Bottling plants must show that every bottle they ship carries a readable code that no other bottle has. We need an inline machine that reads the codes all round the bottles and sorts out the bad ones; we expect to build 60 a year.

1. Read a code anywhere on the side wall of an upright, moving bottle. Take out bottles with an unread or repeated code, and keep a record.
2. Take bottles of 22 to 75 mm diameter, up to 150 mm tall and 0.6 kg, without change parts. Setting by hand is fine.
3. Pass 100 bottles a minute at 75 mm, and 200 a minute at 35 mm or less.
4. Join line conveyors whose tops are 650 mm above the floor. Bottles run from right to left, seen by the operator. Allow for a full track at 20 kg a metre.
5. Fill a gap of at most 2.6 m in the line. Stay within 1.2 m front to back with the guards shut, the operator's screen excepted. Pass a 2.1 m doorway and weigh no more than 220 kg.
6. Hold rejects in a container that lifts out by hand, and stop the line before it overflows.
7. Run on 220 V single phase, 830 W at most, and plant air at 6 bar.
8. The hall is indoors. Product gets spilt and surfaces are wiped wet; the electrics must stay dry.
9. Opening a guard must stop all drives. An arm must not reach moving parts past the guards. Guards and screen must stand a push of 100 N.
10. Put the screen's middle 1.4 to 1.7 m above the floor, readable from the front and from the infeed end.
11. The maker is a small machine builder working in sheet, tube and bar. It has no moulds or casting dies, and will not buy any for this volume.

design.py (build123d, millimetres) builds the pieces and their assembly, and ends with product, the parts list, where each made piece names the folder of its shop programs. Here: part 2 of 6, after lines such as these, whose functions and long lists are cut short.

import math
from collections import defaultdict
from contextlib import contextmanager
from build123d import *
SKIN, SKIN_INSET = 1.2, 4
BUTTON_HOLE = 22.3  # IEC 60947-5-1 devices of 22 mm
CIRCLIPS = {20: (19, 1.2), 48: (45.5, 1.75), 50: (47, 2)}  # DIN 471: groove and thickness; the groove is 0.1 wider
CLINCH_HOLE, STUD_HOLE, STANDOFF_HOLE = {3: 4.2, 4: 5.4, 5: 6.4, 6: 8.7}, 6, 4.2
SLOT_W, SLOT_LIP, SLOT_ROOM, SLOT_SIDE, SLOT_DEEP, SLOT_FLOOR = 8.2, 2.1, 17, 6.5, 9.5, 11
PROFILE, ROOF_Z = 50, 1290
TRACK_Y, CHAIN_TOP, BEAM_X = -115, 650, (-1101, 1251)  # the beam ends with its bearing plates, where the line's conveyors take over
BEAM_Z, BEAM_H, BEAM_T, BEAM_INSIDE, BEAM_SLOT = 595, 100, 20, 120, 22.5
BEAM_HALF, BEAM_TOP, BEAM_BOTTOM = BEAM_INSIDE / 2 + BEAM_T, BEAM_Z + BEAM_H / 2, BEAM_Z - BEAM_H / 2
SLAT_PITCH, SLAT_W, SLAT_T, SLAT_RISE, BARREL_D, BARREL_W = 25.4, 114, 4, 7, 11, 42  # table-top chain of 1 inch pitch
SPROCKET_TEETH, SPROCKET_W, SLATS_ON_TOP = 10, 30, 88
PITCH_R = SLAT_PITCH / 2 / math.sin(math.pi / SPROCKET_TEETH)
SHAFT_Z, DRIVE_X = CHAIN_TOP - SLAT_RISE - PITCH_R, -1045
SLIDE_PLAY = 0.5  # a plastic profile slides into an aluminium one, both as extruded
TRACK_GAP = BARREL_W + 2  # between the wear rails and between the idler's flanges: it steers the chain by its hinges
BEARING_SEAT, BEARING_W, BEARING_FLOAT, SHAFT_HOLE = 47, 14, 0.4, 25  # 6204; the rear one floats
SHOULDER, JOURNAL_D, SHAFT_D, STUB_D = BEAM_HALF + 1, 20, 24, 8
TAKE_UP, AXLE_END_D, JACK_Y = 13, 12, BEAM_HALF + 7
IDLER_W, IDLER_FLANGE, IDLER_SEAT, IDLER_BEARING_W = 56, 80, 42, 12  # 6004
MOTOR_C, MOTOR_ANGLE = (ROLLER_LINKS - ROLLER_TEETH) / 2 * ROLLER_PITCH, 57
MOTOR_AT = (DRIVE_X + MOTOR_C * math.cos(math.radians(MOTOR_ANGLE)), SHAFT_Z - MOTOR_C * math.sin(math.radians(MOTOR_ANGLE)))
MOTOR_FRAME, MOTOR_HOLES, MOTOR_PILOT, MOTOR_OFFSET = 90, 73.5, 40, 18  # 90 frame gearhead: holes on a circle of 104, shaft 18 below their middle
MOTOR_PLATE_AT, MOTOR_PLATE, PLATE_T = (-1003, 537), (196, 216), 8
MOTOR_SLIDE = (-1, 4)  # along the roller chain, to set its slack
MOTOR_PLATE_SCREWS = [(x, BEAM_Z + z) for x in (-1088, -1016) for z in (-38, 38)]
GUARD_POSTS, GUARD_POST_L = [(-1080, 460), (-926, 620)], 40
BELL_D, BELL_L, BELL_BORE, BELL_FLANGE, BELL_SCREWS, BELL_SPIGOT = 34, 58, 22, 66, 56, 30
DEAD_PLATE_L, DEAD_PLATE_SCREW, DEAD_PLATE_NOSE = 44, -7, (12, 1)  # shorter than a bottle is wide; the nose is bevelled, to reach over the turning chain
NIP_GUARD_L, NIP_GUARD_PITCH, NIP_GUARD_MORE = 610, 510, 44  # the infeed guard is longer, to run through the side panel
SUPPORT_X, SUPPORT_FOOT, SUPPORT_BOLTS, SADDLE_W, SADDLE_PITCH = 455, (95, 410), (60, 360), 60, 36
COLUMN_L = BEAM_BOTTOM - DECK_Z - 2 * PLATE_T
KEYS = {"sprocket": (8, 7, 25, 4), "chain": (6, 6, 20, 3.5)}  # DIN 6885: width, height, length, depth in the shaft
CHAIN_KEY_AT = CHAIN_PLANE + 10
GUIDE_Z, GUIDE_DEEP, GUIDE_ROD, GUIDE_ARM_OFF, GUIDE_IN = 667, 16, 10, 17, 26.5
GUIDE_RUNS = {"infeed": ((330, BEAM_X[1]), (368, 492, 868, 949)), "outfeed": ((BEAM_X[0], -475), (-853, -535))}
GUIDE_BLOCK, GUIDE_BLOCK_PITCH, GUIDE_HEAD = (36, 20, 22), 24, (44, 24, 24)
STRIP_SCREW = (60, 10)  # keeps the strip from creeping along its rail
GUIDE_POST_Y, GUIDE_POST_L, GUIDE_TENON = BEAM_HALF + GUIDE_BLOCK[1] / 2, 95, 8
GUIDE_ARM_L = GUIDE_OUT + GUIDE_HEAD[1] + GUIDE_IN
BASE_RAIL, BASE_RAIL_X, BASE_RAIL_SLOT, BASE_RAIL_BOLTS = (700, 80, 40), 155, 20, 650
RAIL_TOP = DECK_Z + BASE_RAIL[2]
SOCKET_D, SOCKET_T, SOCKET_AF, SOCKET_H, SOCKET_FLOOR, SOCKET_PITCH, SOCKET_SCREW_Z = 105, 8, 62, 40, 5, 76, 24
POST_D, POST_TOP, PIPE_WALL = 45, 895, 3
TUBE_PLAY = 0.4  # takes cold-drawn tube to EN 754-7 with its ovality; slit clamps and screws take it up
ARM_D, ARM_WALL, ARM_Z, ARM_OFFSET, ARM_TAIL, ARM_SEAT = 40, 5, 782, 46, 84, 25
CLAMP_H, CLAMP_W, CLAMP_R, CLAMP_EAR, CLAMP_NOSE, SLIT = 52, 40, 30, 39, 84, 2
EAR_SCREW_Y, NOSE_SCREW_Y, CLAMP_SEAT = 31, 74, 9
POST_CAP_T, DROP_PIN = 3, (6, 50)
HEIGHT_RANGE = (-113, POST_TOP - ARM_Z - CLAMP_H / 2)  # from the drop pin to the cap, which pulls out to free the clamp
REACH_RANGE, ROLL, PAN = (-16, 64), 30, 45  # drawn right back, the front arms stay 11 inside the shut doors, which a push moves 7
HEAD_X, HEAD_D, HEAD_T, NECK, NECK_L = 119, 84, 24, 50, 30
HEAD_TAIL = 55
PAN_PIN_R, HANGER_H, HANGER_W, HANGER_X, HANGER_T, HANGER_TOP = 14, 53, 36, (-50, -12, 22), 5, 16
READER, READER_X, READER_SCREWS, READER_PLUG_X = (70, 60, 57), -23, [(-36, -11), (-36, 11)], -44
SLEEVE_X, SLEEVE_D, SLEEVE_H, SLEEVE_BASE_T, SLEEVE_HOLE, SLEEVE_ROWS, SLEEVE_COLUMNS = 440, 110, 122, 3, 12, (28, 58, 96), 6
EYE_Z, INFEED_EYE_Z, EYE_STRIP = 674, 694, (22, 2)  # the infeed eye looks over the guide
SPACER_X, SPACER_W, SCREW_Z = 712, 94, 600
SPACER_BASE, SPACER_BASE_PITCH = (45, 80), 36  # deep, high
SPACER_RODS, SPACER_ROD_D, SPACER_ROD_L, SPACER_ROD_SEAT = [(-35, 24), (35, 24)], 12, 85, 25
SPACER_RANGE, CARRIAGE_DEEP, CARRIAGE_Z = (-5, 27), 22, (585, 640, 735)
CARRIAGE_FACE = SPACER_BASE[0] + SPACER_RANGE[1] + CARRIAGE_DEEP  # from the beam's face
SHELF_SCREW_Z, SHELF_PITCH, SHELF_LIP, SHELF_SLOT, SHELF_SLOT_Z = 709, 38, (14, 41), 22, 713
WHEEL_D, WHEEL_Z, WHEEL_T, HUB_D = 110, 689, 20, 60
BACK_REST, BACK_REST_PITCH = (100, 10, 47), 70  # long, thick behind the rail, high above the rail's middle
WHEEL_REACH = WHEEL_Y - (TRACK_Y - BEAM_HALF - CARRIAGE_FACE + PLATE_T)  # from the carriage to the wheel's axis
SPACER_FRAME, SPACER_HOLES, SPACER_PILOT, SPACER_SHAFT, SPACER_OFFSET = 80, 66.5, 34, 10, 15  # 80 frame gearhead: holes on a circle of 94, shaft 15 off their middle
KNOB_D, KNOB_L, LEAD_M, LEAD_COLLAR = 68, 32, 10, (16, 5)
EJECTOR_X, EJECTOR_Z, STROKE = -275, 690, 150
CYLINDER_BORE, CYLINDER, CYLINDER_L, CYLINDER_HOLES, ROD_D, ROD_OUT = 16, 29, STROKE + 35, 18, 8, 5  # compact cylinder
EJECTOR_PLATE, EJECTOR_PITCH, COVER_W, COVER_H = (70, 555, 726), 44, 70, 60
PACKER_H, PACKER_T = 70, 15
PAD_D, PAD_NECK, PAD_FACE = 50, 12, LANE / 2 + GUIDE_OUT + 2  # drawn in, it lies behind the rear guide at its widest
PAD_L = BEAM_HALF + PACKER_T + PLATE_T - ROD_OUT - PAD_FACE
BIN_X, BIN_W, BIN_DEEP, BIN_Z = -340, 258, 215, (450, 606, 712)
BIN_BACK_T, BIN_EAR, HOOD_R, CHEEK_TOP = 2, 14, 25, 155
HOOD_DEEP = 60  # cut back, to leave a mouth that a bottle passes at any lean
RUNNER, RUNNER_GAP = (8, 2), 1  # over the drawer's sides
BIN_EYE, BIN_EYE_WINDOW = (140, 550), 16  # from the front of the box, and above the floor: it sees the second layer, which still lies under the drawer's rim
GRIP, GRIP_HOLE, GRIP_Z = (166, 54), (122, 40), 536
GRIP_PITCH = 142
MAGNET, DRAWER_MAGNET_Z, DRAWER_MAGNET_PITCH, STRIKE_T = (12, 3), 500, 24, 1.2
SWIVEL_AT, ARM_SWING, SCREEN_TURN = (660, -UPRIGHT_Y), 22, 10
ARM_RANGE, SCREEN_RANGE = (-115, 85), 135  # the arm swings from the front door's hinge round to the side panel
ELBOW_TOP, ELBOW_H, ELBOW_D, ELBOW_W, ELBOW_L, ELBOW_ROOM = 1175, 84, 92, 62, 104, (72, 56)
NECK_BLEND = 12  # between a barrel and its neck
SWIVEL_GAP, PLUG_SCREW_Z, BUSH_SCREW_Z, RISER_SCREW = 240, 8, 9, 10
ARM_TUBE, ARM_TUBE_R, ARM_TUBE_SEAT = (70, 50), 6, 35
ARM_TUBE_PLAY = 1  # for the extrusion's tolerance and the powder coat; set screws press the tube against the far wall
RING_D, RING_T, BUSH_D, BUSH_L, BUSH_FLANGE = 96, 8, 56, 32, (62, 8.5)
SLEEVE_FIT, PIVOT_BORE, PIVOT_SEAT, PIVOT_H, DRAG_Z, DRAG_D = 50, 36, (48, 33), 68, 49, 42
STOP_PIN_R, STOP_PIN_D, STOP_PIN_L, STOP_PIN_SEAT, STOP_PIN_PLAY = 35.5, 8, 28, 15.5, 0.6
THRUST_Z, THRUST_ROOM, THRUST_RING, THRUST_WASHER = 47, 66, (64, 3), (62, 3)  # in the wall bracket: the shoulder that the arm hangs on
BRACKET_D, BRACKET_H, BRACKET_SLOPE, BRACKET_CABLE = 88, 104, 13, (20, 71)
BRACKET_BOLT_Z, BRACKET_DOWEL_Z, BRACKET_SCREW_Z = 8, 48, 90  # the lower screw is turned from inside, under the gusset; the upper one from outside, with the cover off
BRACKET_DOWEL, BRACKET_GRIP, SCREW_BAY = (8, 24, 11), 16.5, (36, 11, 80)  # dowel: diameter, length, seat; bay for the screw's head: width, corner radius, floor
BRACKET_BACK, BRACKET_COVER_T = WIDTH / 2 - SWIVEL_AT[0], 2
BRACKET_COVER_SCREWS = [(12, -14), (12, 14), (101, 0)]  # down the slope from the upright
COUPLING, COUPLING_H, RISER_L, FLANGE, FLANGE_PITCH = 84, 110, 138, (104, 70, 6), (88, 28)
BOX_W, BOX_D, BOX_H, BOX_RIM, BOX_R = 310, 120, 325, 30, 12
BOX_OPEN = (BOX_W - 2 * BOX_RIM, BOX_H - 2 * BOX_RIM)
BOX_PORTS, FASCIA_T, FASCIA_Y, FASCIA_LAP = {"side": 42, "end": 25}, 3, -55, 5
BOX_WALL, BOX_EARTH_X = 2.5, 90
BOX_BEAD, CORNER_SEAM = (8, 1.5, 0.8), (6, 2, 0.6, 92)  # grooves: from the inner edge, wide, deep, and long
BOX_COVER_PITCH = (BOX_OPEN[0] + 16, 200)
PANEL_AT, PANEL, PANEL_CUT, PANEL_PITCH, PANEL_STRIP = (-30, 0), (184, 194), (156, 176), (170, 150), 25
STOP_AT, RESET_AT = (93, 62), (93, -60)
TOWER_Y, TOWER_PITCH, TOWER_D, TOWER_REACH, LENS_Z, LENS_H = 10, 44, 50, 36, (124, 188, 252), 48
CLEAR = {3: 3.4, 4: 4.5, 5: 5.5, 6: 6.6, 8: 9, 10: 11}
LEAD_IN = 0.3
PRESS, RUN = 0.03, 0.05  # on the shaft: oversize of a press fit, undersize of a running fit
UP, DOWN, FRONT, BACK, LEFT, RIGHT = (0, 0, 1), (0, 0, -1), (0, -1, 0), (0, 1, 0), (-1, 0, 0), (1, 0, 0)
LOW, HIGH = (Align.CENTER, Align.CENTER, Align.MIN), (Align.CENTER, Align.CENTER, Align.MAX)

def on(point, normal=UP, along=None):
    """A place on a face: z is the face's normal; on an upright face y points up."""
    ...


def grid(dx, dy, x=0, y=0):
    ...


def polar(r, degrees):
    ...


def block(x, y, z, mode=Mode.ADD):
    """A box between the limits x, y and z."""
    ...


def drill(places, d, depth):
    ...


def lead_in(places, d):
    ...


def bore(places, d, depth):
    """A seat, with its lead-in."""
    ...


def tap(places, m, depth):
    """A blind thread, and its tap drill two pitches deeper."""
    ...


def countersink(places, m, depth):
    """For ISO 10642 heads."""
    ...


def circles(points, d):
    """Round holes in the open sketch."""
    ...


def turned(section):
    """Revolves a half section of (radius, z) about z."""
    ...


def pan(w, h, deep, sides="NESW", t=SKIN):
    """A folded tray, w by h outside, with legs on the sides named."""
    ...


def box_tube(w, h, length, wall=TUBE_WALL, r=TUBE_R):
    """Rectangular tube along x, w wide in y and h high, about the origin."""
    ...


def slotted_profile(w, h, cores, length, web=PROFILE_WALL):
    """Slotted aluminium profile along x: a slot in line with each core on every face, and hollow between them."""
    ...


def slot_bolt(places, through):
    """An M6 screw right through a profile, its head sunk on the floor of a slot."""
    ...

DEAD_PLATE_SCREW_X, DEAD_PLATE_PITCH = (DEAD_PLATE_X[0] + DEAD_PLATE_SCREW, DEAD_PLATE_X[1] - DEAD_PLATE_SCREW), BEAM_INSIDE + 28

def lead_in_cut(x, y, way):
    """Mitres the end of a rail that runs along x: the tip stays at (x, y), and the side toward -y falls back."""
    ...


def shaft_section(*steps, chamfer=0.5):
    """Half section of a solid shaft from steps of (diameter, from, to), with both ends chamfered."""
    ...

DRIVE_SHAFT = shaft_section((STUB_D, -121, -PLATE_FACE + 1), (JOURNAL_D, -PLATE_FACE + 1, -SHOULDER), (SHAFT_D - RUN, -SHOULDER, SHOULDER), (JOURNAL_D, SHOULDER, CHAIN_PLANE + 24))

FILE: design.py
def make_drive_shaft():
    with BuildPart() as shaft:
        turned(DRIVE_SHAFT)
        for (w, _, length, deep), d, z in ((KEYS["sprocket"], SHAFT_D, 0), (KEYS["chain"], JOURNAL_D, CHAIN_KEY_AT)):
            with BuildSketch(Plane(on((d / 2 - deep, 0, z), RIGHT, UP))):
                SlotOverall(length, w)
            extrude(amount=deep, mode=Mode.SUBTRACT)
    return shaft.part


SPROCKET_KEYWAY = SHAFT_D / 2 + 3.3


def make_drive_sprocket():
    with BuildPart() as sprocket:
        with BuildSketch() as teeth:
            Circle(PITCH_R)
            with PolarLocations(PITCH_R, SPROCKET_TEETH, start_angle=180 / SPROCKET_TEETH):
                Circle(BARREL_D / 2 + 0.2, mode=Mode.SUBTRACT)
            fillet(teeth.vertices().filter_by(lambda v: Vector(v).length > PITCH_R - 0.1), 2.5)
            Circle(SHAFT_D / 2, mode=Mode.SUBTRACT)
            Rectangle(SPROCKET_KEYWAY, KEYS["sprocket"][0], align=(Align.MIN, Align.CENTER), mode=Mode.SUBTRACT)
        extrude(amount=SPROCKET_W / 2, both=True)
        drill([on((PITCH_R, 0, 0), RIGHT)], 6, PITCH_R - SHAFT_D / 2)
    return sprocket.part


def groove(outside, inside, low, high):
    with BuildSketch(Plane.XY.offset(low)) as ring:
        Circle(outside / 2 + 1)
        Circle(inside / 2, mode=Mode.SUBTRACT)
    extrude(ring.sketch, high - low, mode=Mode.SUBTRACT)


def circlip_groove(d, at, way):
    """Groove diameter, from and to, for a circlip that bears on a face at this height and lies that way from it."""
    return CIRCLIPS[d][0], *sorted((at, at + way * (CIRCLIPS[d][1] + 0.1)))


IDLER_GROOVES = [circlip_groove(JOURNAL_D, s * IDLER_W / 2, s) for s in (1, -1)]
IDLER_AXLE = shaft_section((AXLE_END_D - RUN, -JACK_Y - 6.5, -BEAM_INSIDE / 2 + 1), (JOURNAL_D, -BEAM_INSIDE / 2 + 1, BEAM_INSIDE / 2 - 1), (AXLE_END_D - RUN, BEAM_INSIDE / 2 - 1, JACK_Y + 6.5))


def make_idler_axle():
    with BuildPart() as axle:
        turned(IDLER_AXLE)
        for sizes in IDLER_GROOVES:
            groove(JOURNAL_D, *sizes)
        drill([on((AXLE_END_D / 2, 0, s * JACK_Y), RIGHT) for s in (-1, 1)], 5, AXLE_END_D)
    return axle.part


IDLER_R = round(PITCH_R - BARREL_D / 2, 1) - 0.1
IDLER_BORE = IDLER_SEAT / 2 - PRESS
IDLER_HALF = [(18, IDLER_W / 2 - IDLER_BEARING_W), (IDLER_BORE, IDLER_W / 2 - IDLER_BEARING_W), (IDLER_BORE, IDLER_W / 2 - 0.5), (IDLER_BORE + 0.5, IDLER_W / 2), (IDLER_FLANGE / 2 - 1, IDLER_W / 2), (IDLER_FLANGE / 2, IDLER_W / 2 - 1)]
IDLER_TREAD = (2 * IDLER_R, -TRACK_GAP / 2, TRACK_GAP / 2)
IDLER_WHEEL = IDLER_HALF + [(r, -z) for r, z in IDLER_HALF[::-1]]


def make_idler_wheel():
    with BuildPart() as wheel:
        turned(IDLER_WHEEL)
        groove(IDLER_FLANGE, *IDLER_TREAD)
    return wheel.part


def from_motor_plate(points):
    """Places (x, z) of the machine as seen on the motor plate from behind."""
    return [(MOTOR_PLATE_AT[0] - x, z - MOTOR_PLATE_AT[1]) for x, z in points]


def gearhead_screws(x=0, y=0):
    """About the conveyor motor's shaft."""
    return grid(MOTOR_HOLES, MOTOR_HOLES, x, y + MOTOR_OFFSET)


def make_motor_plate():
    with BuildPart() as plate:
        with BuildSketch():
            RectangleRounded(*MOTOR_PLATE, 5)
            circles(from_motor_plate([(DRIVE_X, SHAFT_Z)]), SHAFT_HOLE)
            circles(from_motor_plate(MOTOR_PLATE_SCREWS), CLEAR[6])
            middle = tuple(Vector(MOTOR_AT) + Vector(polar(sum(MOTOR_SLIDE) / 2, -MOTOR_ANGLE)))[:2]
            for points, d in (([middle], MOTOR_PILOT + 0.4), (gearhead_screws(*middle), CLEAR[6])):
                with Locations(*from_motor_plate(points)):
                    SlotCenterToCenter(MOTOR_SLIDE[1] - MOTOR_SLIDE[0], d, rotation=MOTOR_ANGLE, mode=Mode.SUBTRACT)
            circles(from_motor_plate(GUARD_POSTS), 4)
        extrude(amount=PLATE_T)
    return plate.part


def make_chain_guard():
    with BuildPart() as guard:
        pan(*MOTOR_PLATE, GUARD_POST_L + SKIN)
        drill([(-x, y, SKIN) for x, y in from_motor_plate(GUARD_POSTS)], CLEAR[4], SKIN)
    return guard.part


COUPLING_Z, COUPLING_SCREW_Z = (12, 38), (17, 33)
ENCODER_BELL = [(BELL_BORE / 2, -2), (BELL_SPIGOT / 2 - 0.5, -2), (BELL_SPIGOT / 2 - RUN, -1.5), (BELL_SPIGOT / 2 - RUN, 0), (BELL_FLANGE / 2, 0), (BELL_FLANGE / 2, 3), (BELL_FLANGE / 2 - 1, 4), (BELL_D / 2, 4), (BELL_D / 2, BELL_L - 1), (BELL_D / 2 - 1, BELL_L), (BELL_BORE / 2 + 0.5, BELL_L), (BELL_BORE / 2, BELL_L - 0.5)]


def make_encoder_bell():
    with BuildPart() as bell:
        turned(ENCODER_BELL)
        drill([(0, s * BELL_SCREWS / 2, 4) for s in (-1, 1)], CLEAR[4], 4)
        drill([on((0, -BELL_D / 2, BELL_L - 5), FRONT)], 4, BELL_D / 2)  # set screw for the encoder
        drill([on((0, -BELL_D / 2, COUPLING_SCREW_Z[1]), FRONT)], 8, BELL_D / 2)  # key hole for the coupling
    return bell.part


def make_dead_plate():
    """Its nose points along x."""
    end, t, (bevel, edge) = DEAD_PLATE_L / 2, CHAIN_TOP - BEAM_TOP, DEAD_PLATE_NOSE
    with BuildPart() as plate:
        with BuildSketch(Plane.XZ):
            Polygon((-end, 0), (end - bevel, 0), (end, t - edge), (end, t), (-end, t), align=None)
        extrude(amount=BEAM_HALF, both=True)
        countersink([(DEAD_PLATE_SCREW, s * DEAD_PLATE_PITCH / 2, t) for s in (-1, 1)], 4, t)
    return plate.part


NIP_GUARD_SCREWS = (NIP_GUARD_PITCH, BEAM_INSIDE + BEAM_T)


def make_nip_guard():  # closes the beam's end, and its underside past the return roller that lies outside the guard
    with BuildPart() as guard:
        pan(NIP_GUARD_L, 2 * BEAM_HALF, BEAM_H, "W")
        drill([(x, y, SKIN) for x, y in grid(*NIP_GUARD_SCREWS)], CLEAR[4], SKIN)
    return guard.part


def make_infeed_nip_guard():
    with BuildPart() as guard:
        add(make_nip_guard())
        block((NIP_GUARD_L / 2 - 1, NIP_GUARD_L / 2 + NIP_GUARD_MORE), (-BEAM_HALF, BEAM_HALF), (0, SKIN))
    return guard.part


def make_support_foot():
    with BuildPart() as foot:
        with BuildSketch():
            RectangleRounded(*SUPPORT_FOOT, 8)
            with Locations(*grid(*SUPPORT_BOLTS)):
                SlotCenterToCenter(24, CLEAR[6], rotation=90, mode=Mode.SUBTRACT)
        extrude(amount=PLATE_T)
        countersink([on((0, s * BASE_RAIL_SLOT, 0), DOWN) for s in (-1, 1)], 8, PLATE_T)
    return foot.part


def make_support_column():
    with BuildPart() as column:
        slotted_profile(*BASE_RAIL[1:], [-BASE_RAIL_SLOT, BASE_RAIL_SLOT], COLUMN_L, SLOT_FLOOR)
        drill([on((end * COLUMN_L / 2, s * BASE_RAIL_SLOT, 0), (end, 0, 0)) for end in (-1, 1) for s in (-1, 1)], 8, 20)
    return column.part


def make_saddle():
    with BuildPart() as saddle:
        with BuildSketch():
            RectangleRounded(SADDLE_W, 2 * BEAM_HALF, 4)
            circles(grid(SADDLE_PITCH, BEAM_INSIDE + BEAM_T), CLEAR[6])
        extrude(amount=PLATE_T)
        countersink([(0, s * BASE_RAIL_SLOT, PLATE_T) for s in (-1, 1)], 8, PLATE_T)
    return saddle.part


# ---------------------------------------------------------------- guides

GUIDE_RIB = [(12, 7), (12, 9), (13.5, 9), (13.5, 12), (6.5, 12), (6.5, 9), (8, 9), (8, 7)]
STRIP_TOP = 17


def guide_threads(run, side):
    (start, end), brackets = GUIDE_RUNS[run]
    return [on((side * (x - (start + end) / 2) + GUIDE_ARM_OFF, GUIDE_DEEP, 0), BACK) for x in brackets]


def back_rest_screws(x, y):
    return [on((x + s * BACK_REST_PITCH / 2, y, 0), BACK) for s in (-1, 1)]


BACK_REST_X = SPACER_X - sum(GUIDE_RUNS["infeed"][0]) / 2  # along its rail


def guide_rail(run, side):
    """y = 0 is the face that guides, +y points away from the bottles; the rear rail is side 1."""
    start, end = GUIDE_RUNS[run][0]
    with BuildPart() as rail:
        with BuildSketch(Plane.YZ):
            Polygon((4, -7), (GUIDE_DEEP, -7), (GUIDE_DEEP, 7), *GUIDE_RIB, (4, 7), align=None)
        extrude(amount=(end - start) / 2, both=True)
        lead_in_cut(side * (end - start) / 2, GUIDE_DEEP, side)
        drill(guide_threads(run, side), 6, GUIDE_DEEP)
        drill([(*STRIP_SCREW, 12)], 2.3, 10)
        if (run, side) == ("infeed", 1):
            drill(back_rest_screws(BACK_REST_X, GUIDE_DEEP), 5, GUIDE_DEEP)
    return rail.part


def make_front_infeed_rail():
    return guide_rail("infeed", -1)


def make_rear_infeed_rail():
    return guide_rail("infeed", 1)


def make_front_outfeed_rail():
    return guide_rail("outfeed", -1)


def make_rear_outfeed_rail():
    return guide_rail("outfeed", 1)


def guide_strip(run):
    start, end = GUIDE_RUNS[run][0]
    with BuildPart() as strip:
        with BuildSketch(Plane.YZ):
            channel = [(y + math.copysign(SLIDE_PLAY / 2, y - 10), z + {7: 0, 9: -SLIDE_PLAY, 12: SLIDE_PLAY}[z]) for y, z in GUIDE_RIB[::-1]]  # it slides on the rib, and its screw holds it
            Polygon((0, 9), (2, 7), *channel, (GUIDE_DEEP, 7), (GUIDE_DEEP, STRIP_TOP - 2), (GUIDE_DEEP - 2, STRIP_TOP), (2, STRIP_TOP), (0, STRIP_TOP - 2), align=None)
        extrude(amount=(end - start) / 2, both=True)
        for way in (-1, 1):
            lead_in_cut(way * (end - start) / 2, GUIDE_DEEP, way)
        drill([(*STRIP_SCREW, STRIP_TOP)], 3, STRIP_TOP - 12)
    return strip.part


def make_infeed_strip():
    return guide_strip("infeed")


def make_outfeed_strip():
    return guide_strip("outfeed")


def make_back_rest():  # backs the bottle at the height of the spacer's wheel, so that it isn't tipped over the guide
    """In the rear rail's y and z; its face stands just behind the strip's."""
    length, leg, top = BACK_REST
    with BuildPart() as rest:
        with BuildSketch(Plane.XZ.offset(-0.2)):
            with Locations((0, (top - 7) / 2)):
                RectangleRounded(length, top + 7, 3)
        extrude(amount=GUIDE_DEEP + leg - 0.2, dir=BACK)
        block((-length, length), (0, GUIDE_DEEP), (-top, STRIP_TOP + 0.3), Mode.SUBTRACT)
        drill(back_rest_screws(0, GUIDE_DEEP + leg), CLEAR[5], leg)
    return rest.part


def make_guide_block():
    """y = 0 lies on the beam; the post stands along z."""
    w, deep, high = GUIDE_BLOCK
    with BuildPart() as clamp:
        with BuildSketch():
            with Locations((0, deep / 2)):
                RectangleRounded(w, deep, 2)
        extrude(amount=high / 2, both=True)
        bore([(0, deep / 2, high / 2)], GUIDE_ROD + 0.1, high)
        drill([on((s * GUIDE_BLOCK_PITCH / 2, deep, 0), BACK) for s in (-1, 1)], CLEAR[5], deep)
        drill([on((0, deep, 0), BACK)], 5, deep / 2)
    return clamp.part


GUIDE_POST = shaft_section((GUIDE_ROD, -GUIDE_POST_L, 0), (GUIDE_TENON + PRESS, 0, GUIDE_HEAD[2] - 2))


def make_guide_post():
    with BuildPart() as post:
        turned(GUIDE_POST)
    return post.part


def make_guide_head():
    """The post stands on the z axis; the arm runs along y."""
    w, deep, high = GUIDE_HEAD
    with BuildPart() as head:
        with BuildSketch():
            with Locations((GUIDE_ARM_OFF / 2, 0)):
                RectangleRounded(w, deep, 4)
        extrude(amount=high / 2, both=True)
        bore([on((0, 0, -high / 2), DOWN)], GUIDE_TENON, high)
        bore([on((GUIDE_ARM_OFF, deep / 2, 0), BACK)], GUIDE_ROD, deep)
        drill([(GUIDE_ARM_OFF, 0, high / 2)], 5, high / 2)
    return head.part


GUIDE_ARM = shaft_section((6, -10, -2), (4.6, -2, 0), (GUIDE_ROD - RUN, 0, GUIDE_ARM_L), (13, GUIDE_ARM_L, GUIDE_ARM_L + 5))


def make_guide_arm():
    with BuildPart() as arm:
        turned(GUIDE_ARM)
    return arm.part


# ---------------------------------------------------------------- reading station


def make_base_rail():
    with BuildPart() as rail:
        slotted_profile(*BASE_RAIL[1:], [-BASE_RAIL_SLOT, BASE_RAIL_SLOT], BASE_RAIL[0], SLOT_FLOOR)
        slot_bolt([(x, y, BASE_RAIL[2] / 2) for x, y in grid(BASE_RAIL_BOLTS, 2 * BASE_RAIL_SLOT)], BASE_RAIL[2])
    return rail.part


def socket_screws(r):
    return [on((*polar(r, a), SOCKET_SCREW_Z), (*polar(1, a), 0)) for a in (120, 240)]


def make_post_socket():
    with BuildPart() as socket:
        with BuildSketch():
            Circle(SOCKET_D / 2)
            circles(grid(SOCKET_PITCH, 2 * BASE_RAIL_SLOT), CLEAR[6])
        extrude(amount=SOCKET_T)
        with BuildSketch() as hexagon:
            RegularPolygon(SOCKET_AF / 2, 6, major_radius=False, rotation=30)
            fillet(hexagon.vertices(), 4)
        extrude(amount=SOCKET_H)
        bore([(0, 0, SOCKET_H)], POST_D + TUBE_PLAY, SOCKET_H - SOCKET_FLOOR)
        drill(socket_screws(SOCKET_AF / 2), 8, SOCKET_AF / 4)
    return socket.part


POST_FOOT = RAIL_TOP + SOCKET_FLOOR
DROP_STOP_Z = ARM_Z - CLAMP_H / 2 + HEIGHT_RANGE[0] - DROP_PIN[0] / 2


def make_post():
    with BuildPart() as post:
        with BuildSketch():
            Circle(POST_D / 2)
            Circle(POST_D / 2 - PIPE_WALL, mode=Mode.SUBTRACT)
        extrude(amount=POST_TOP - POST_FOOT)
        drill([on((0, POST_D / 2, DROP_STOP_Z - POST_FOOT), BACK)], DROP_PIN[0], POST_D)
    return post.part


def ear_screws(x):
    return [on((x, EAR_SCREW_Y, s * CLAMP_H / 4), LEFT) for s in (-1, 1)]


def nose_screws(z):
    return [on((s * CLAMP_W / 4, -NOSE_SCREW_Y, z)) for s in (-1, 1)]


def make_left_cross_clamp():
    """The post stands on the z axis; the arm runs along x, on the -y side."""
    with BuildPart() as clamp:
        with BuildSketch() as plan:
            Circle(CLAMP_R)
            Rectangle(CLAMP_W, CLAMP_NOSE, align=(Align.CENTER, Align.MAX))
            Rectangle(24, CLAMP_EAR, align=(Align.CENTER, Align.MIN))
            fillet(plan.vertices().filter_by(lambda v: -CLAMP_R < v.Y < CLAMP_R and abs(v.Y) > 1), 6.5)
            fillet(plan.vertices().group_by(Axis.Y)[0], 4)
            circles([(0, 0)], POST_D + TUBE_PLAY)
            Rectangle(SLIT, CLAMP_EAR, align=(Align.CENTER, Align.MIN), mode=Mode.SUBTRACT)
        extrude(amount=CLAMP_H / 2, both=True)
        lead_in([on((0, 0, s * CLAMP_H / 2), (0, 0, s)) for s in (-1, 1)], POST_D + TUBE_PLAY)
        drill([on((CLAMP_R, -ARM_OFFSET, 0), RIGHT)], ARM_D + TUBE_PLAY, 2 * CLAMP_R)
        block((-CLAMP_R, CLAMP_R), (-CLAMP_NOSE, -ARM_OFFSET), (-SLIT / 2, SLIT / 2), Mode.SUBTRACT)
        for screws, outside in ((ear_screws(-CLAMP_R), CLAMP_R), (nose_screws(CLAMP_H / 2), CLAMP_H / 2)):
            drill(screws, 9, outside - CLAMP_SEAT)
            drill(screws, CLEAR[5], outside)
        drill(ear_screws(0), 5, CLAMP_R)
        tap(nose_screws(0), 5, 13)
        drill([on((0, -ARM_OFFSET, -CLAMP_H / 2), DOWN)], 5, CLAMP_H / 2)  # stop screw
    return clamp.part


def make_right_cross_clamp():
    with BuildPart() as clamp:
        add(mirror(make_left_cross_clamp(), Plane.XZ, mode=Mode.PRIVATE))
    return clamp.part


ARM_NOSE = HEAD_X - HEAD_TAIL + ARM_SEAT
HEAD_SCREW_X = ARM_NOSE - ARM_SEAT / 2
WINDOW_W = round(ARM_D * math.sin(math.radians(ROLL) + math.asin(5 / ARM_D)), 1)


def make_reader_arm():
    """Along x, from the middle of the clamp. The stop screw runs in the window and limits reach and roll."""
    with BuildPart() as arm:
        with BuildSketch(Plane.YZ.offset(-ARM_TAIL)):
            Circle(ARM_D / 2)
            Circle(ARM_D / 2 - ARM_WALL, mode=Mode.SUBTRACT)
        extrude(amount=ARM_TAIL + ARM_NOSE)
        with BuildSketch():
            with Locations((-sum(REACH_RANGE) / 2, 0)):
                RectangleRounded(REACH_RANGE[1] - REACH_RANGE[0] + 5, WINDOW_W, 3.5)
        extrude(amount=-ARM_D, mode=Mode.SUBTRACT)
        drill([(HEAD_SCREW_X, 0, ARM_D / 2)], 5, 2 * ARM_WALL)
    return arm.part


def make_reader_head():
    """The pan axis is z; the arm comes in along x."""
    with BuildPart() as head:
        with BuildSketch() as plan:
            Circle(HEAD_D / 2)
            Rectangle(HEAD_TAIL, NECK, align=(Align.MAX, Align.CENTER))
            fillet(plan.vertices().filter_by(lambda v: -HEAD_TAIL + 1 < v.X < -1), 10)
        extrude(amount=NECK / 2, both=True)
        for s in (-1, 1):
            block((NECK_L - HEAD_TAIL, HEAD_D), (-HEAD_D, HEAD_D), (s * HEAD_T / 2, s * NECK), Mode.SUBTRACT)
        bore([on((-HEAD_TAIL, 0, 0), LEFT)], ARM_D + TUBE_PLAY, ARM_SEAT)
        drill([(HEAD_SCREW_X - HEAD_X, 0, NECK / 2)], CLEAR[5], NECK / 2)
        drill([(0, 0, HEAD_T / 2)], 8.2, HEAD_T)
        with BuildSketch(Plane.XY.offset(-HEAD_T / 2)):
            SlotArc(CenterArc((0, 0), PAN_PIN_R, -PAN, 2 * PAN, mode=Mode.PRIVATE), 4.2)
        extrude(amount=5, mode=Mode.SUBTRACT)
    return head.part


def make_reader_hanger():
    """Its top lies on z = 0, under the head."""
    tail, top, web = HANGER_X
    with BuildPart() as hanger:
        with BuildSketch(Plane.XZ) as side:
            Polygon((top, 0), (top, -HANGER_TOP), (web - HANGER_T, -HANGER_TOP), (web - HANGER_T, HANGER_T - HANGER_H), (tail, HANGER_T - HANGER_H), (tail, -HANGER_H), (web, -HANGER_H), (web, 0), align=None)
            fillet(side.vertices().filter_by(lambda v: abs(v.X - web + HANGER_T) < 0.1), 6.5)
        extrude(amount=HANGER_W / 2, both=True)
        drill([(0, 0, 0)], 8, HANGER_TOP + 2)
        drill([(PAN_PIN_R, 0, 0)], 4, 8)
        drill([(x, y, HANGER_T - HANGER_H) for x, y in READER_SCREWS], CLEAR[4], HANGER_T)
    return hanger.part


SEAM = 0.2


def make_sleeve():  # a cup for the setting keys
    with BuildPart() as sleeve:
        with BuildSketch():
            Circle(SLEEVE_D / 2)
            Circle(SLEEVE_D / 2 - SKIN, mode=Mode.SUBTRACT)
            Rectangle(SLEEVE_D, SEAM, align=(Align.MIN, Align.CENTER), mode=Mode.SUBTRACT)  # butt seam
        extrude(amount=SLEEVE_H)
        turns = [(k + 0.5) * 360 / SLEEVE_COLUMNS for k in range(SLEEVE_COLUMNS)]
        drill([on((*polar(SLEEVE_D / 2, a), z), (*polar(1, a), 0)) for a in turns for z in SLEEVE_ROWS], SLEEVE_HOLE, 5)
    return sleeve.part


SLEEVE_SCREWS = [(-30, s * BASE_RAIL_SLOT) for s in (-1, 1)]


def make_sleeve_base():
    with BuildPart() as base:
        with BuildSketch():
            Circle(SLEEVE_D / 2)
            circles(SLEEVE_SCREWS, CLEAR[6])
        extrude(amount=SLEEVE_BASE_T)
    return base.part


def eye_bracket(eye_z):
    """y = 0 is the beam's middle."""
    low, high = -BEAM_SLOT - 10, eye_z - BEAM_Z + 14
    with BuildPart() as bracket:
        with BuildSketch():
            with Locations((0, (low + high) / 2)):
                RectangleRounded(EYE_STRIP[0], high - low, 3)
            circles([(0, -BEAM_SLOT), (0, BEAM_SLOT)], CLEAR[5])
            circles([(0, eye_z - BEAM_Z)], 12.2)
        extrude(amount=EYE_STRIP[1])
    return bracket.part


def make_eye_bracket():
    return eye_bracket(EYE_Z)


def make_infeed_eye_bracket():
    return eye_bracket(INFEED_EYE_Z)


# ---------------------------------------------------------------- spacer: z points to the front, along the lead screw

SPACER_BASE_SCREWS = grid(SPACER_BASE_PITCH, 2 * BEAM_SLOT, 0, BEAM_Z - SCREW_Z)
SPACER_MOTOR_SCREWS = grid(SPACER_HOLES, SPACER_HOLES, 0, -SPACER_OFFSET)  # about the wheel's axis


def make_spacer_base():
    deep, high = SPACER_BASE
    with BuildPart() as base:
        with BuildSketch():
            RectangleRounded(SPACER_W, high, 4)
            circles(SPACER_BASE_SCREWS, CLEAR[6])
            circles([(0, 0)], LEAD_M + 0.1)
        extrude(amount=deep)
        drill([(x, y, deep) for x, y in SPACER_BASE_SCREWS], 11, deep - 13)
        bore([(x, y, deep) for x, y in SPACER_RODS], SPACER_ROD_D, SPACER_ROD_SEAT)
        drill([on((0, 0, 0), DOWN)], LEAD_COLLAR[0] + 2, LEAD_COLLAR[1] + 0.2)
    return base.part


ROD_PRESS = 0.04
SPACER_ROD = shaft_section((SPACER_ROD_D + ROD_PRESS, 0, SPACER_ROD_SEAT - 3), (SPACER_ROD_D - RUN, SPACER_ROD_SEAT - 1, SPACER_ROD_L))


def make_spacer_rod():
    with BuildPart() as rod:
        turned(SPACER_ROD)
    return rod.part


def make_spacer_carriage():
    """Its front face lies on z = 0."""
    low, step, top = (z - SCREW_Z for z in CARRIAGE_Z)
    with BuildPart() as carriage:
        with BuildSketch():
            with Locations((0, (low + top) / 2)):
                RectangleRounded(SPACER_W, top - low, 4)
            circles(SPACER_RODS, SPACER_ROD_D)
            circles([(0, 0)], LEAD_M)
            with Locations(*[(s * SHELF_PITCH / 2, SHELF_SLOT_Z - SCREW_Z) for s in (-1, 1)]):
                SlotCenterToCenter(SHELF_SLOT, CLEAR[6], rotation=90, mode=Mode.SUBTRACT)
        extrude(amount=-CARRIAGE_DEEP)
        lead_in([on((x, y, -CARRIAGE_DEEP), DOWN) for x, y in SPACER_RODS], SPACER_ROD_D)
        block((-SPACER_W, SPACER_W), (step, top), (-CARRIAGE_DEEP, -PLATE_T), Mode.SUBTRACT)
    return carriage.part


def make_spacer_shelf():
    """The wheel's axis is z, the top lies on z = 0."""
    with BuildPart() as shelf:
        with BuildSketch() as plan:
            with Locations((0, -WHEEL_REACH)):
                Rectangle(SPACER_W, WHEEL_REACH - SPACER_OFFSET + SPACER_FRAME / 2 + 4, align=(Align.CENTER, Align.MIN))
            fillet(plan.vertices().group_by(Axis.Y)[-1], 8)
            circles([(0, 0)], SPACER_PILOT + 0.2)
            circles(SPACER_MOTOR_SCREWS, CLEAR[5])
        extrude(amount=-PLATE_T)
        block((-SPACER_W / 2, SPACER_W / 2), (-WHEEL_REACH, SHELF_LIP[0] - WHEEL_REACH), (-SHELF_LIP[1], 0))
        drill([on((s * SHELF_PITCH / 2, -WHEEL_REACH, SHELF_SCREW_Z - CARRIAGE_Z[2]), FRONT) for s in (-1, 1)], 6, SHELF_LIP[0])
    return shelf.part

KNOB_SEAT = CARRIAGE_FACE - SPACER_RANGE[0]
LEAD_SCREW = shaft_section((LEAD_COLLAR[0], 0.2, LEAD_COLLAR[1] + 0.2), (LEAD_M, LEAD_COLLAR[1] + 0.2, KNOB_SEAT), (8 - RUN, KNOB_SEAT, KNOB_SEAT + 16))


def make_lead_screw():
    with BuildPart() as screw:
        turned(LEAD_SCREW)
    return screw.part


SPACER_KNOB = [(4, 18), (4, 0), (12, 0), (12, 14), (KNOB_D / 2 - 2, 14), (KNOB_D / 2, 16), (KNOB_D / 2, KNOB_L - 3), (KNOB_D / 2 - 3, KNOB_L), (0, KNOB_L), (0, 18)]


def make_spacer_knob():
    with BuildPart() as knob:
        turned(SPACER_KNOB)
        drill([on((0, -12, 7), FRONT)], 5, 12)
    return knob.part


HUB_H = CARRIAGE_Z[2] - PLATE_T - 2 - WHEEL_Z
WHEEL_HUB = [(SPACER_SHAFT / 2, 0), (HUB_D / 2 - 0.5, 0), (HUB_D / 2 - RUN, 0.5), (HUB_D / 2 - RUN, WHEEL_T), (14, WHEEL_T), (14, HUB_H), (SPACER_SHAFT / 2 + 0.5, HUB_H), (SPACER_SHAFT / 2, HUB_H - 0.5)]


def make_wheel_hub():
    with BuildPart() as hub:
        turned(WHEEL_HUB)
        drill([on((14, 0, HUB_H - 8), RIGHT)], 5, 14)
    return hub.part


def make_wheel_tyre():
    with BuildPart() as tyre:
        with BuildSketch():
            Circle(WHEEL_D / 2)
            circles([(0, 0)], HUB_D)
        extrude(amount=WHEEL_T)
    return tyre.part


# ---------------------------------------------------------------- ejector and reject box


def make_ejector_plate():
    """The cylinder's axis is z."""
    w, low, top = EJECTOR_PLATE
    with BuildPart() as plate:
        with BuildSketch():
            with Locations((0, (low + top) / 2 - EJECTOR_Z)):
                RectangleRounded(w, top - low, 2.4)
            circles([(0, 0)], PAD_NECK + 1)
            circles(grid(CYLINDER_HOLES, CYLINDER_HOLES), CLEAR[4])
            circles(grid(EJECTOR_PITCH, 2 * BEAM_SLOT, 0, BEAM_Z - EJECTOR_Z), CLEAR[6])
        extrude(amount=PLATE_T)
    return plate.part


def make_ejector_packer():  # sets the ejector back from the lane
    with BuildPart() as packer:
        with BuildSketch():
            Rectangle(EJECTOR_PLATE[0], PACKER_H)
            circles(grid(EJECTOR_PITCH, 2 * BEAM_SLOT), CLEAR[6])
        extrude(amount=PACKER_T / 2, both=True)
    return packer.part


PAD_RECESS, PAD_FLOOR, PAD_NECK_L, PAD_RIM = 10, 16, 8, 6  # its back is a cone, which can't hook a bottle
PUSHER_PAD = [
    (CLEAR[4] / 2, 0), (PAD_NECK / 2, 0), (PAD_NECK / 2, PAD_NECK_L), (PAD_D / 2, PAD_L - PAD_RIM), (PAD_D / 2, PAD_L - 1), (PAD_D / 2 - 1, PAD_L),
    (PAD_RECESS / 2, PAD_L), (PAD_RECESS / 2, PAD_FLOOR), (CLEAR[4] / 2, PAD_FLOOR)]


def make_pusher_pad():
    with BuildPart() as pad:
        turned(PUSHER_PAD)
    return pad.part


COVER_TOP = EJECTOR_PLATE[2] - EJECTOR_Z


def make_ejector_cover():
    """Upside down, with its closed end toward +y."""
    with BuildPart() as cover:
        pan(COVER_W, CYLINDER_L + SKIN, COVER_H, "NEW")
        drill([on((s * CYLINDER_HOLES / 2, (CYLINDER_L + SKIN) / 2, COVER_TOP + s * CYLINDER_HOLES / 2), BACK) for s in (-1, 1)], CLEAR[4], SKIN)
    return cover.part


CHEEK_DEEP = BIN_DEEP - BIN_BACK_T - SKIN
BIN_SCREWS = grid(BIN_W + 2 * BIN_EAR, 2 * BEAM_SLOT)
DRAWER_MAGNETS = [(s * DRAWER_MAGNET_PITCH / 2, DRAWER_MAGNET_Z - BEAM_Z) for s in (-1, 1)]


def make_bin_back():
    """y = 0 is the beam's middle."""
    with BuildPart() as back:
        with BuildSketch() as flat:
            Rectangle(BIN_W + 4 * BIN_EAR, BEAM_H)
            Rectangle(BIN_W, BEAM_Z - BIN_Z[0], align=(Align.CENTER, Align.MAX))
            fillet(flat.vertices().filter_by(lambda v: abs(v.X) > BIN_W / 2 + 1), 5)
            circles(BIN_SCREWS, CLEAR[6])
            circles(DRAWER_MAGNETS, MAGNET[0] + 0.3)
        extrude(amount=BIN_BACK_T)
    return back.part


def make_bin_floor():
    with BuildPart() as floor:
        Box(BIN_W - 2 * SKIN, CHEEK_DEEP, SKIN, align=LOW)
    return floor.part


def make_bin_cheek():
    """The origin is its lower front corner; x runs toward the beam."""
    high = BIN_Z[2] - BIN_Z[0] - SKIN
    with BuildPart() as cheek:
        with BuildSketch() as flat:
            Polygon((0, 0), (CHEEK_DEEP, 0), (CHEEK_DEEP, BEAM_TOP - BIN_Z[0]), (CHEEK_TOP, high), (0, high), align=None)
            fillet(flat.vertices().sort_by_distance((0, high))[0], HOOD_R - SKIN)
        extrude(amount=SKIN / 2, both=True)
    return cheek.part


def make_sensor_cheek():  # the left one
    with BuildPart() as cheek:
        add(make_bin_cheek())
        drill([(BIN_EYE[0], BIN_EYE[1] - BIN_Z[0], SKIN / 2)], 12.2, SKIN)
    return cheek.part


RUNNER_L = CHEEK_DEEP - 4


def make_drawer_runner():  # keeps the open drawer from tipping
    with BuildPart() as runner:
        Box(RUNNER[0], RUNNER_L, RUNNER[1], align=LOW)
    return runner.part


def make_bin_hood():
    """The origin is where its top and front would meet."""
    high = BIN_Z[2] - BIN_Z[1] - 1
    with BuildPart() as hood:
        with BuildSketch(Plane.YZ) as section:
            Polygon((0, 0), (0, -high), (SKIN, -high), (SKIN, -SKIN), (HOOD_DEEP, -SKIN), (HOOD_DEEP, 0), align=None)
            fillet(section.vertices().sort_by_distance((0, 0))[1], HOOD_R - SKIN)
            fillet(section.vertices().sort_by_distance((0, 0))[0], HOOD_R)
        extrude(amount=BIN_W / 2, both=True)
    return hood.part


DRAWER = (BIN_W - 4, CHEEK_DEEP - STRIKE_T, BIN_Z[1] - BIN_Z[0] - 6)


def make_drawer_tray():
    with BuildPart() as tray:
        pan(*DRAWER, "NEW")
        drill([on((-DRAWER[0] / 2, BIN_EYE[0] - DRAWER[1] / 2, BIN_EYE[1] - BIN_Z[0] - SKIN), LEFT)], BIN_EYE_WINDOW, SKIN)  # the eye looks in here
    return tray.part


def make_drawer_front():
    """The grip lies on the origin."""
    with BuildPart() as front:
        with BuildSketch():
            with Locations((0, (BIN_Z[0] + BIN_Z[1] - 2) / 2 - GRIP_Z)):
                RectangleRounded(BIN_W, BIN_Z[1] - BIN_Z[0] - 2, 1)
            SlotOverall(*GRIP_HOLE, mode=Mode.SUBTRACT)
            circles([(s * GRIP_PITCH / 2, 0) for s in (-1, 1)], CLEAR[4])
        extrude(amount=-SKIN)
    return front.part


# ---------------------------------------------------------------- screen arm


def drag_screws(r):
    return [on((*polar(r, a), DRAG_Z - BUSH_FLANGE[1]), (*polar(1, a), 0)) for a in (0, 90)]


def bush_screw(r, way):
    """It keeps the bush from turning in its seat."""
    return [on((r * way[0], r * way[1], BUSH_SCREW_Z), way)]


def swivel_socket(depth, arc_from, arc_to, screw_way):
    """The seat of the bush, the set screws' threads and the stop pin's arc, in a piece whose underside is z = 0."""
    bore([on((0, 0, 0), DOWN)], BUSH_D, BUSH_L)
    drill([on((0, 0, 0), DOWN)], SLEEVE_FIT + 2, depth)
    drill(drag_screws(BRACKET_D / 2), 6, BRACKET_D / 4)
    drill(bush_screw(BRACKET_D / 2, screw_way), 5, BRACKET_D / 4)
    early = math.degrees((STOP_PIN_PLAY / 2 - 0.1) / STOP_PIN_R)
    with BuildSketch() as arc:
        SlotArc(CenterArc((0, 0), STOP_PIN_R, arc_from + early, arc_to - arc_from - 2 * early, mode=Mode.PRIVATE), STOP_PIN_D + STOP_PIN_PLAY)
    extrude(arc.sketch, 5, dir=UP, mode=Mode.SUBTRACT)


def tube_seat(mouth):
    """The pocket that takes an end of the arm's tube, with its lead-in."""
    for grown, deep, taper in ((ARM_TUBE_PLAY / 2, ARM_TUBE_SEAT, 0), (ARM_TUBE_PLAY / 2 + LEAD_IN, LEAD_IN, 45)):
        with BuildSketch(mouth) as seat:
            RectangleRounded(ARM_TUBE[0] + 2 * grown, ARM_TUBE[1] + 2 * grown, ARM_TUBE_R + grown)
        extrude(seat.sketch, deep, dir=-mouth.z_dir, taper=taper, mode=Mode.SUBTRACT)


BRACKET_TOP = Pos(BRACKET_BACK, 0, BRACKET_H) * Rot(0, BRACKET_SLOPE, 0)


def barrel_plan(d, neck, width):
    """A barrel about the origin, blended into a neck that ends at x = neck."""
    with BuildSketch(mode=Mode.PRIVATE) as plan:
        Circle(d / 2)
        with Locations((neck / 2, 0)):
            Rectangle(abs(neck), width)
        fillet(plan.vertices().filter_by(lambda v: abs(v.Y) > 1 and abs(v.X - neck) > 1), NECK_BLEND)
    return plan.sketch


def bracket_plan():
    """Round about the pivot, and as wide as the upright at its back."""
    return barrel_plan(BRACKET_D, BRACKET_BACK, PROFILE)


def make_wall_bracket():
    with BuildPart() as bracket:
        extrude(bracket_plan(), BRACKET_H, dir=UP)
        split(bisect_by=Plane(BRACKET_TOP), keep=Keep.BOTTOM)
        swivel_socket(THRUST_Z, *ARM_RANGE, FRONT)
        drill([(0, 0, BRACKET_H)], THRUST_ROOM, BRACKET_H - THRUST_Z)
        with BuildSketch(Plane.XY.offset(SCREW_BAY[2])):
            RectangleRounded(-BRACKET_BACK - BRACKET_GRIP, *SCREW_BAY[:2], align=(Align.MAX, Align.CENTER))
        extrude(amount=BRACKET_H, mode=Mode.SUBTRACT)
        drill([on((BRACKET_BACK, 0, BRACKET_SCREW_Z), LEFT)], CLEAR[8], BRACKET_GRIP)
        drill([on((BRACKET_BACK, 0, BRACKET_DOWEL_Z), LEFT)], BRACKET_DOWEL[0] - PRESS, BRACKET_DOWEL[2])
        tap([on((BRACKET_BACK, 0, BRACKET_BOLT_Z), LEFT)], 8, 16)
        drill([on((0, BRACKET_D / 2, BRACKET_CABLE[1]), BACK)], BRACKET_CABLE[0], BRACKET_D / 2)  # M20 x 1.5 for the conduit
        tap([BRACKET_TOP * Pos(x, y) for x, y in BRACKET_COVER_SCREWS], 3, 8)
    return bracket.part


def make_bracket_cover():
    """x runs down the slope from the upright."""
    with BuildPart() as cover:
        with BuildSketch():
            with Locations((1.5 - BRACKET_BACK, 0)):
                add(bracket_plan())
            circles(BRACKET_COVER_SCREWS, CLEAR[3])
        extrude(amount=BRACKET_COVER_T)
    return cover.part


def make_thrust_ring():
    with BuildPart() as ring:
        with BuildSketch():
            Circle(THRUST_RING[0] / 2)
            circles([(0, 0)], SLEEVE_FIT + 0.5)
        extrude(amount=THRUST_RING[1])
    return ring.part


ELBOW_SCREWS = [(ELBOW_L - ARM_TUBE_SEAT / 2, s * 11) for s in (-1, 1)]


def plug_screw(r):
    """It keeps the plug in the elbow's underside."""
    return [on((-r, 0, PLUG_SCREW_Z - ELBOW_H), LEFT)]


def make_elbow():
    """Its top lies on z = 0; the tube comes in along x."""
    with BuildPart() as elbow:
        extrude(barrel_plan(ELBOW_D, ELBOW_L, ELBOW_W), ELBOW_H, dir=DOWN)
        rims = elbow.edges().group_by(Axis.Z)
        fillet([e for e in rims[0] + rims[-1] if e.center().X < ELBOW_L - 0.1], 5)
        drill([on((0, 0, -ELBOW_H), DOWN)], *ELBOW_ROOM)
        bore([(0, 0, 0)], PIVOT_SEAT[0], ELBOW_H)
        drill([(STOP_PIN_R, 0, 0)], STOP_PIN_D - PRESS, STOP_PIN_SEAT)
        tube_seat(Plane(on((ELBOW_L, 0, -(ELBOW_H + ARM_TUBE_PLAY) / 2), RIGHT, UP)))
        drill([on((ELBOW_L, 0, -ELBOW_H / 2 - 12), RIGHT)], 24, ELBOW_L - 20)  # cable way
        drill([on((x, y, -ELBOW_H), DOWN) for x, y in ELBOW_SCREWS], 6, 10)
        drill(plug_screw(ELBOW_D / 2), 5, ELBOW_D / 4)
    return elbow.part


PIVOT_PRESS = 0.08
PIVOT_SLEEVE = [
    (PIVOT_BORE / 2, -PIVOT_SEAT[1]), (PIVOT_SEAT[0] / 2 - 1, -PIVOT_SEAT[1]), ((PIVOT_SEAT[0] + PIVOT_PRESS) / 2, 1 - PIVOT_SEAT[1]), ((PIVOT_SEAT[0] + PIVOT_PRESS) / 2, 0),
    (SLEEVE_FIT / 2 - RUN, 0), (SLEEVE_FIT / 2 - RUN, PIVOT_H - 1), (SLEEVE_FIT / 2 - 1, PIVOT_H), (PIVOT_BORE / 2, PIVOT_H)]
DRAG_GROOVE = (DRAG_D, DRAG_Z - 4, DRAG_Z + 4)  # its flanks stand 1 clear of the drag screws
THRUST_GROOVE = circlip_groove(SLEEVE_FIT, BUSH_FLANGE[1] + THRUST_Z + THRUST_RING[1] + THRUST_WASHER[1] - 0.1, 1)
PIVOT_GROOVE = circlip_groove(PIVOT_SEAT[0], ELBOW_ROOM[1] - ELBOW_H, -1)


def make_pivot_sleeve():
    with BuildPart() as sleeve:
        turned(PIVOT_SLEEVE)
        groove(SLEEVE_FIT, *DRAG_GROOVE)
        groove(SLEEVE_FIT, *THRUST_GROOVE)
        groove(PIVOT_SEAT[0], *PIVOT_GROOVE)
    return sleeve.part


BUSH_BORE = SLEEVE_FIT + 0.1  # it closes by as much as the bush is pressed; the flange keeps the bush in
SWIVEL_BUSH = [
    (BUSH_BORE / 2, -BUSH_FLANGE[1]), (BUSH_FLANGE[0] / 2, -BUSH_FLANGE[1]), (BUSH_FLANGE[0] / 2, 0), ((BUSH_D + PIVOT_PRESS) / 2, 0),
    ((BUSH_D + PIVOT_PRESS) / 2, BUSH_L - 1.5), (BUSH_D / 2 - 0.7, BUSH_L - 0.5), (BUSH_BORE / 2, BUSH_L - 0.5)]


def make_swivel_bush():
    with BuildPart() as bush:
        turned(SWIVEL_BUSH)
    return bush.part


def make_swivel_ring():
    with BuildPart() as ring:
        with BuildSketch():
            Circle(RING_D / 2)
            circles([(0, 0)], BUSH_FLANGE[0] + 0.6)
            with Locations((STOP_PIN_R - 5, 0)):
                SlotCenterToCenter(10, STOP_PIN_D + 1, mode=Mode.SUBTRACT)  # the stop pin clocks it
        extrude(amount=RING_T)
    return ring.part


def make_level_tube():
    with BuildPart() as tube:
        box_tube(ARM_TUBE[1], ARM_TUBE[0], SWIVEL_GAP - 2 * (ELBOW_L - ARM_TUBE_SEAT), PIPE_WALL, ARM_TUBE_R)
        x, y = ELBOW_SCREWS[0]
        drill([on((s * (x - SWIVEL_GAP / 2), s * y, -ARM_TUBE[0] / 2), DOWN) for s in (-1, 1)], CLEAR[6], PIPE_WALL)  # one screw of each elbow stands in here, so that the tube can't pull out
    return tube.part


def make_riser():
    with BuildPart() as tube:
        box_tube(ARM_TUBE[1], ARM_TUBE[0], RISER_L, PIPE_WALL, ARM_TUBE_R)
        drill([on((RISER_SCREW, ARM_TUBE[1] / 2, 0), BACK)], 4, PIPE_WALL)
    return tube.part


def riser_screws(y):
    return [on((s * 18, y, COUPLING_H - ARM_TUBE_SEAT / 2), FRONT) for s in (-1, 1)]


def make_riser_coupling():
    pin = 180 + ARM_SWING - SCREEN_TURN
    with BuildPart() as coupling:
        with BuildSketch():
            RectangleRounded(COUPLING, COUPLING, 16)
        extrude(amount=COUPLING_H)
        fillet(coupling.edges().group_by(Axis.Z)[-1], 5)
        swivel_socket(PIVOT_H - BUSH_FLANGE[1] + 2.5, pin - SCREEN_RANGE, pin + SCREEN_RANGE, LEFT)
        tube_seat(Plane(on((0, -ARM_TUBE_PLAY / 2, COUPLING_H))))
        drill([(0, 0, COUPLING_H)], 24, COUPLING_H)
        drill(riser_screws(-COUPLING / 2), 6, COUPLING / 4)
    return coupling.part


def make_riser_flange():
    with BuildPart() as plate:
        with BuildSketch():
            RectangleRounded(*FLANGE[:2], 8)
            circles([(0, 0)], 30)
            circles(grid(*FLANGE_PITCH), 5)
        extrude(amount=FLANGE[2])
    return plate.part


def box_profile(length, tapped):
    """One side of the screen box along z: x runs from its inner face outward, y to the back."""
    with BuildSketch() as section:
        Rectangle(BOX_RIM, BOX_D, align=(Align.MIN, Align.CENTER))
        fillet(section.vertices().group_by(Axis.X)[-1], BOX_R)
        with Locations((-10, 3)):
            RectangleRounded(2 * (BOX_RIM + 10 - BOX_WALL), BOX_D - 14, BOX_R - BOX_WALL, mode=Mode.SUBTRACT)
        with Locations((0, FASCIA_Y + FASCIA_T / 2)):
            Rectangle(2 * FASCIA_LAP + 1, FASCIA_T + 0.2, mode=Mode.SUBTRACT)
        with Locations((BOX_BEAD[0], -BOX_D / 2)):
            Rectangle(BOX_BEAD[1], 2 * BOX_BEAD[2], mode=Mode.SUBTRACT)
        ports = [(BOX_RIM / 2, s * y) for y in BOX_PORTS.values() for s in (-1, 1)]
        with Locations(*ports):
            Circle(4.5)
            Rectangle(BOX_RIM / 2 - 1, 2.4, align=(Align.MIN, Align.CENTER))
        circles(ports, 4.2)
    extrude(section.sketch, length / 2, both=True)
    drill([on((BOX_RIM / 2, s * BOX_PORTS[tapped], end * length / 2), (0, 0, end)) for s in (-1, 1) for end in (-1, 1)], 5, 15)


def box_side(tower):
    with BuildPart() as side:
        box_profile(BOX_OPEN[1], "side")
        drill([on(((BOX_COVER_PITCH[0] - BOX_OPEN[0]) / 2, BOX_D / 2, s * BOX_COVER_PITCH[1] / 2), BACK) for s in (-1, 1)], 4, 7)
        if tower:
            drill([on((BOX_RIM, TOWER_Y, s * TOWER_PITCH / 2), RIGHT) for s in (-1, 1)], CLEAR[5], 3)
            drill([on((BOX_RIM, TOWER_Y, 0), RIGHT)], 10, 3)
    return side.part


def make_box_left_side():
    return box_side(tower=False)


def make_box_right_side():
    return box_side(tower=True)


def make_box_top():
    with BuildPart() as top:
        box_profile(BOX_OPEN[0], "end")
    return top.part


def make_box_bottom():
    with BuildPart() as bottom:
        box_profile(BOX_OPEN[0], "end")
        drill([on((BOX_RIM, y, z), RIGHT) for z, y in grid(*FLANGE_PITCH)], CLEAR[5], 3)
        drill([on((BOX_RIM, 0, 0), RIGHT)], 24, 3)
        drill([on((BOX_RIM, 0, BOX_EARTH_X), RIGHT)], STUD_HOLE, 3)
    return bottom.part


def corner_screws(height):
    return [place for s in (-1, 1) for place in (on((BOX_RIM / 2, s * BOX_PORTS["side"], height)), on((height, s * BOX_PORTS["end"], BOX_RIM / 2), RIGHT))]


def make_box_corner():
    with BuildPart() as corner:
        block((0, BOX_RIM), (-BOX_D / 2, BOX_D / 2), (0, BOX_RIM))
        fillet(corner.edges().filter_by(lambda e: min(e.center().X, e.center().Z) > 1), BOX_R)
        drill(corner_screws(BOX_RIM), CLEAR[5], BOX_RIM)
        drill(corner_screws(BOX_RIM), 9.5, BOX_RIM - 12)
        at, wide, deep, length = CORNER_SEAM
        for face in (on((at, 0, BOX_RIM), UP, BACK), on((BOX_RIM, 0, at), RIGHT)):
            with BuildSketch(Plane(face)):
                SlotOverall(length, wide)
            extrude(amount=-deep, mode=Mode.SUBTRACT)
    return corner.part


def make_fascia():
    with BuildPart() as fascia:
        with BuildSketch():
            Rectangle(BOX_OPEN[0] + 2 * FASCIA_LAP, BOX_OPEN[1] - 0.6)
            Rectangle(BOX_OPEN[0] - 0.6, BOX_OPEN[1] + 2 * FASCIA_LAP)
            with Locations(PANEL_AT):
                RectangleRounded(*PANEL_CUT, 2, mode=Mode.SUBTRACT)
            circles(grid(*PANEL_PITCH, *PANEL_AT), CLEAR[4])
            circles([STOP_AT, RESET_AT], BUTTON_HOLE)
        extrude(amount=-FASCIA_T)
    return fascia.part


def make_box_cover():
    with BuildPart() as cover:
        with BuildSketch():
            RectangleRounded(BOX_W - 2 * BOX_R, BOX_H - 2 * BOX_R, 6)
            circles(grid(*BOX_COVER_PITCH), CLEAR[4])
        extrude(amount=2)
    return cover.part


# ---------------------------------------------------------------- bought fasteners

HEAD = {"Cap": {3: 5.5, 4: 7, 5: 8.5, 6: 10, 8: 13}, "Button": {3: 5.7, 4: 7.6, 5: 9.5, 6: 10.5, 8: 14}}
SOCKET_KEY = {3: 2, 4: 2.5, 5: 3, 6: 4, 8: 5}
NUTS = {4: (7, 3.2), 6: (10, 5.2), 16: (24, 14.8)}  # across flats, height
CLINCH_BODY = {3: (6.3, 1.5), 4: (7.9, 2), 5: (8.7, 2), 6: (11, 4)}
BLIND_NUT_H, BLIND_NUT_END = {3: 9.6, 5: 11.2, 6: 12.7}, 2.5
WASHER_T, SMALL_WASHER_T = 1.6, 0.8


def hexagon(across, low, high, mode=Mode.ADD):
    with BuildSketch(Plane.XY.offset(low)) as plan:
        RegularPolygon(across / 2, 6, major_radius=False)
    extrude(plan.sketch, high - low, mode=mode)


def rounded_block(w, h, r, low, high, at=(0, 0), mode=Mode.ADD):
    with BuildSketch(Plane.XY.offset(low)) as plan:
        with Locations(at):
            RectangleRounded(w, h, r)
    extrude(plan.sketch, high - low, mode=mode)


def shank(m, length):
    return [(0, -length), (0.4 * m, -length), (m / 2, 0.1 * m - length)]


def make_cap_screw(m, length):
    r = HEAD["Cap"][m] / 2
    with BuildPart() as screw:
        turned([*shank(m, length), (m / 2, 0), (r, 0), (r, 0.9 * m), (0.9 * r, m), (0, m)])
        hexagon(SOCKET_KEY[m] * 1.25, 0.45 * m, m, Mode.SUBTRACT)
    return screw.part


def make_button_screw(m, length):
    r = HEAD["Button"][m] / 2
    with BuildPart() as screw:
        turned([*shank(m, length), (m / 2, 0), (r, 0), (r, 0.08 * m), (0.75 * r, 0.35 * m), (0.42 * m, 0.55 * m), (0, 0.55 * m)])
        hexagon(SOCKET_KEY[m], 0.2 * m, m, Mode.SUBTRACT)
    return screw.part


def make_countersunk_screw(m, length):
    with BuildPart() as screw:
        turned([*shank(m, length), (m / 2, -0.62 * m), (1.12 * m, 0), (0, 0)])
        hexagon(SOCKET_KEY[m], -0.44 * m, 0, Mode.SUBTRACT)
    return screw.part


def make_set_screw(m, length):
    with BuildPart() as screw:
        turned([*shank(m, length), (m / 2, 0), (0, 0)])
        hexagon(m / 2, -0.5 * m, 0, Mode.SUBTRACT)
    return screw.part


def make_tapping_screw(d, length):
    with BuildPart() as screw:
        turned([(0, -length), (0.1 * d, -length), (d / 2, 0.8 * d - length), (d / 2, 0), (0.95 * d, 0), (0.95 * d, 0.48 * d), (0.62 * d, 0.83 * d), (0, 0.83 * d)])
    return screw.part
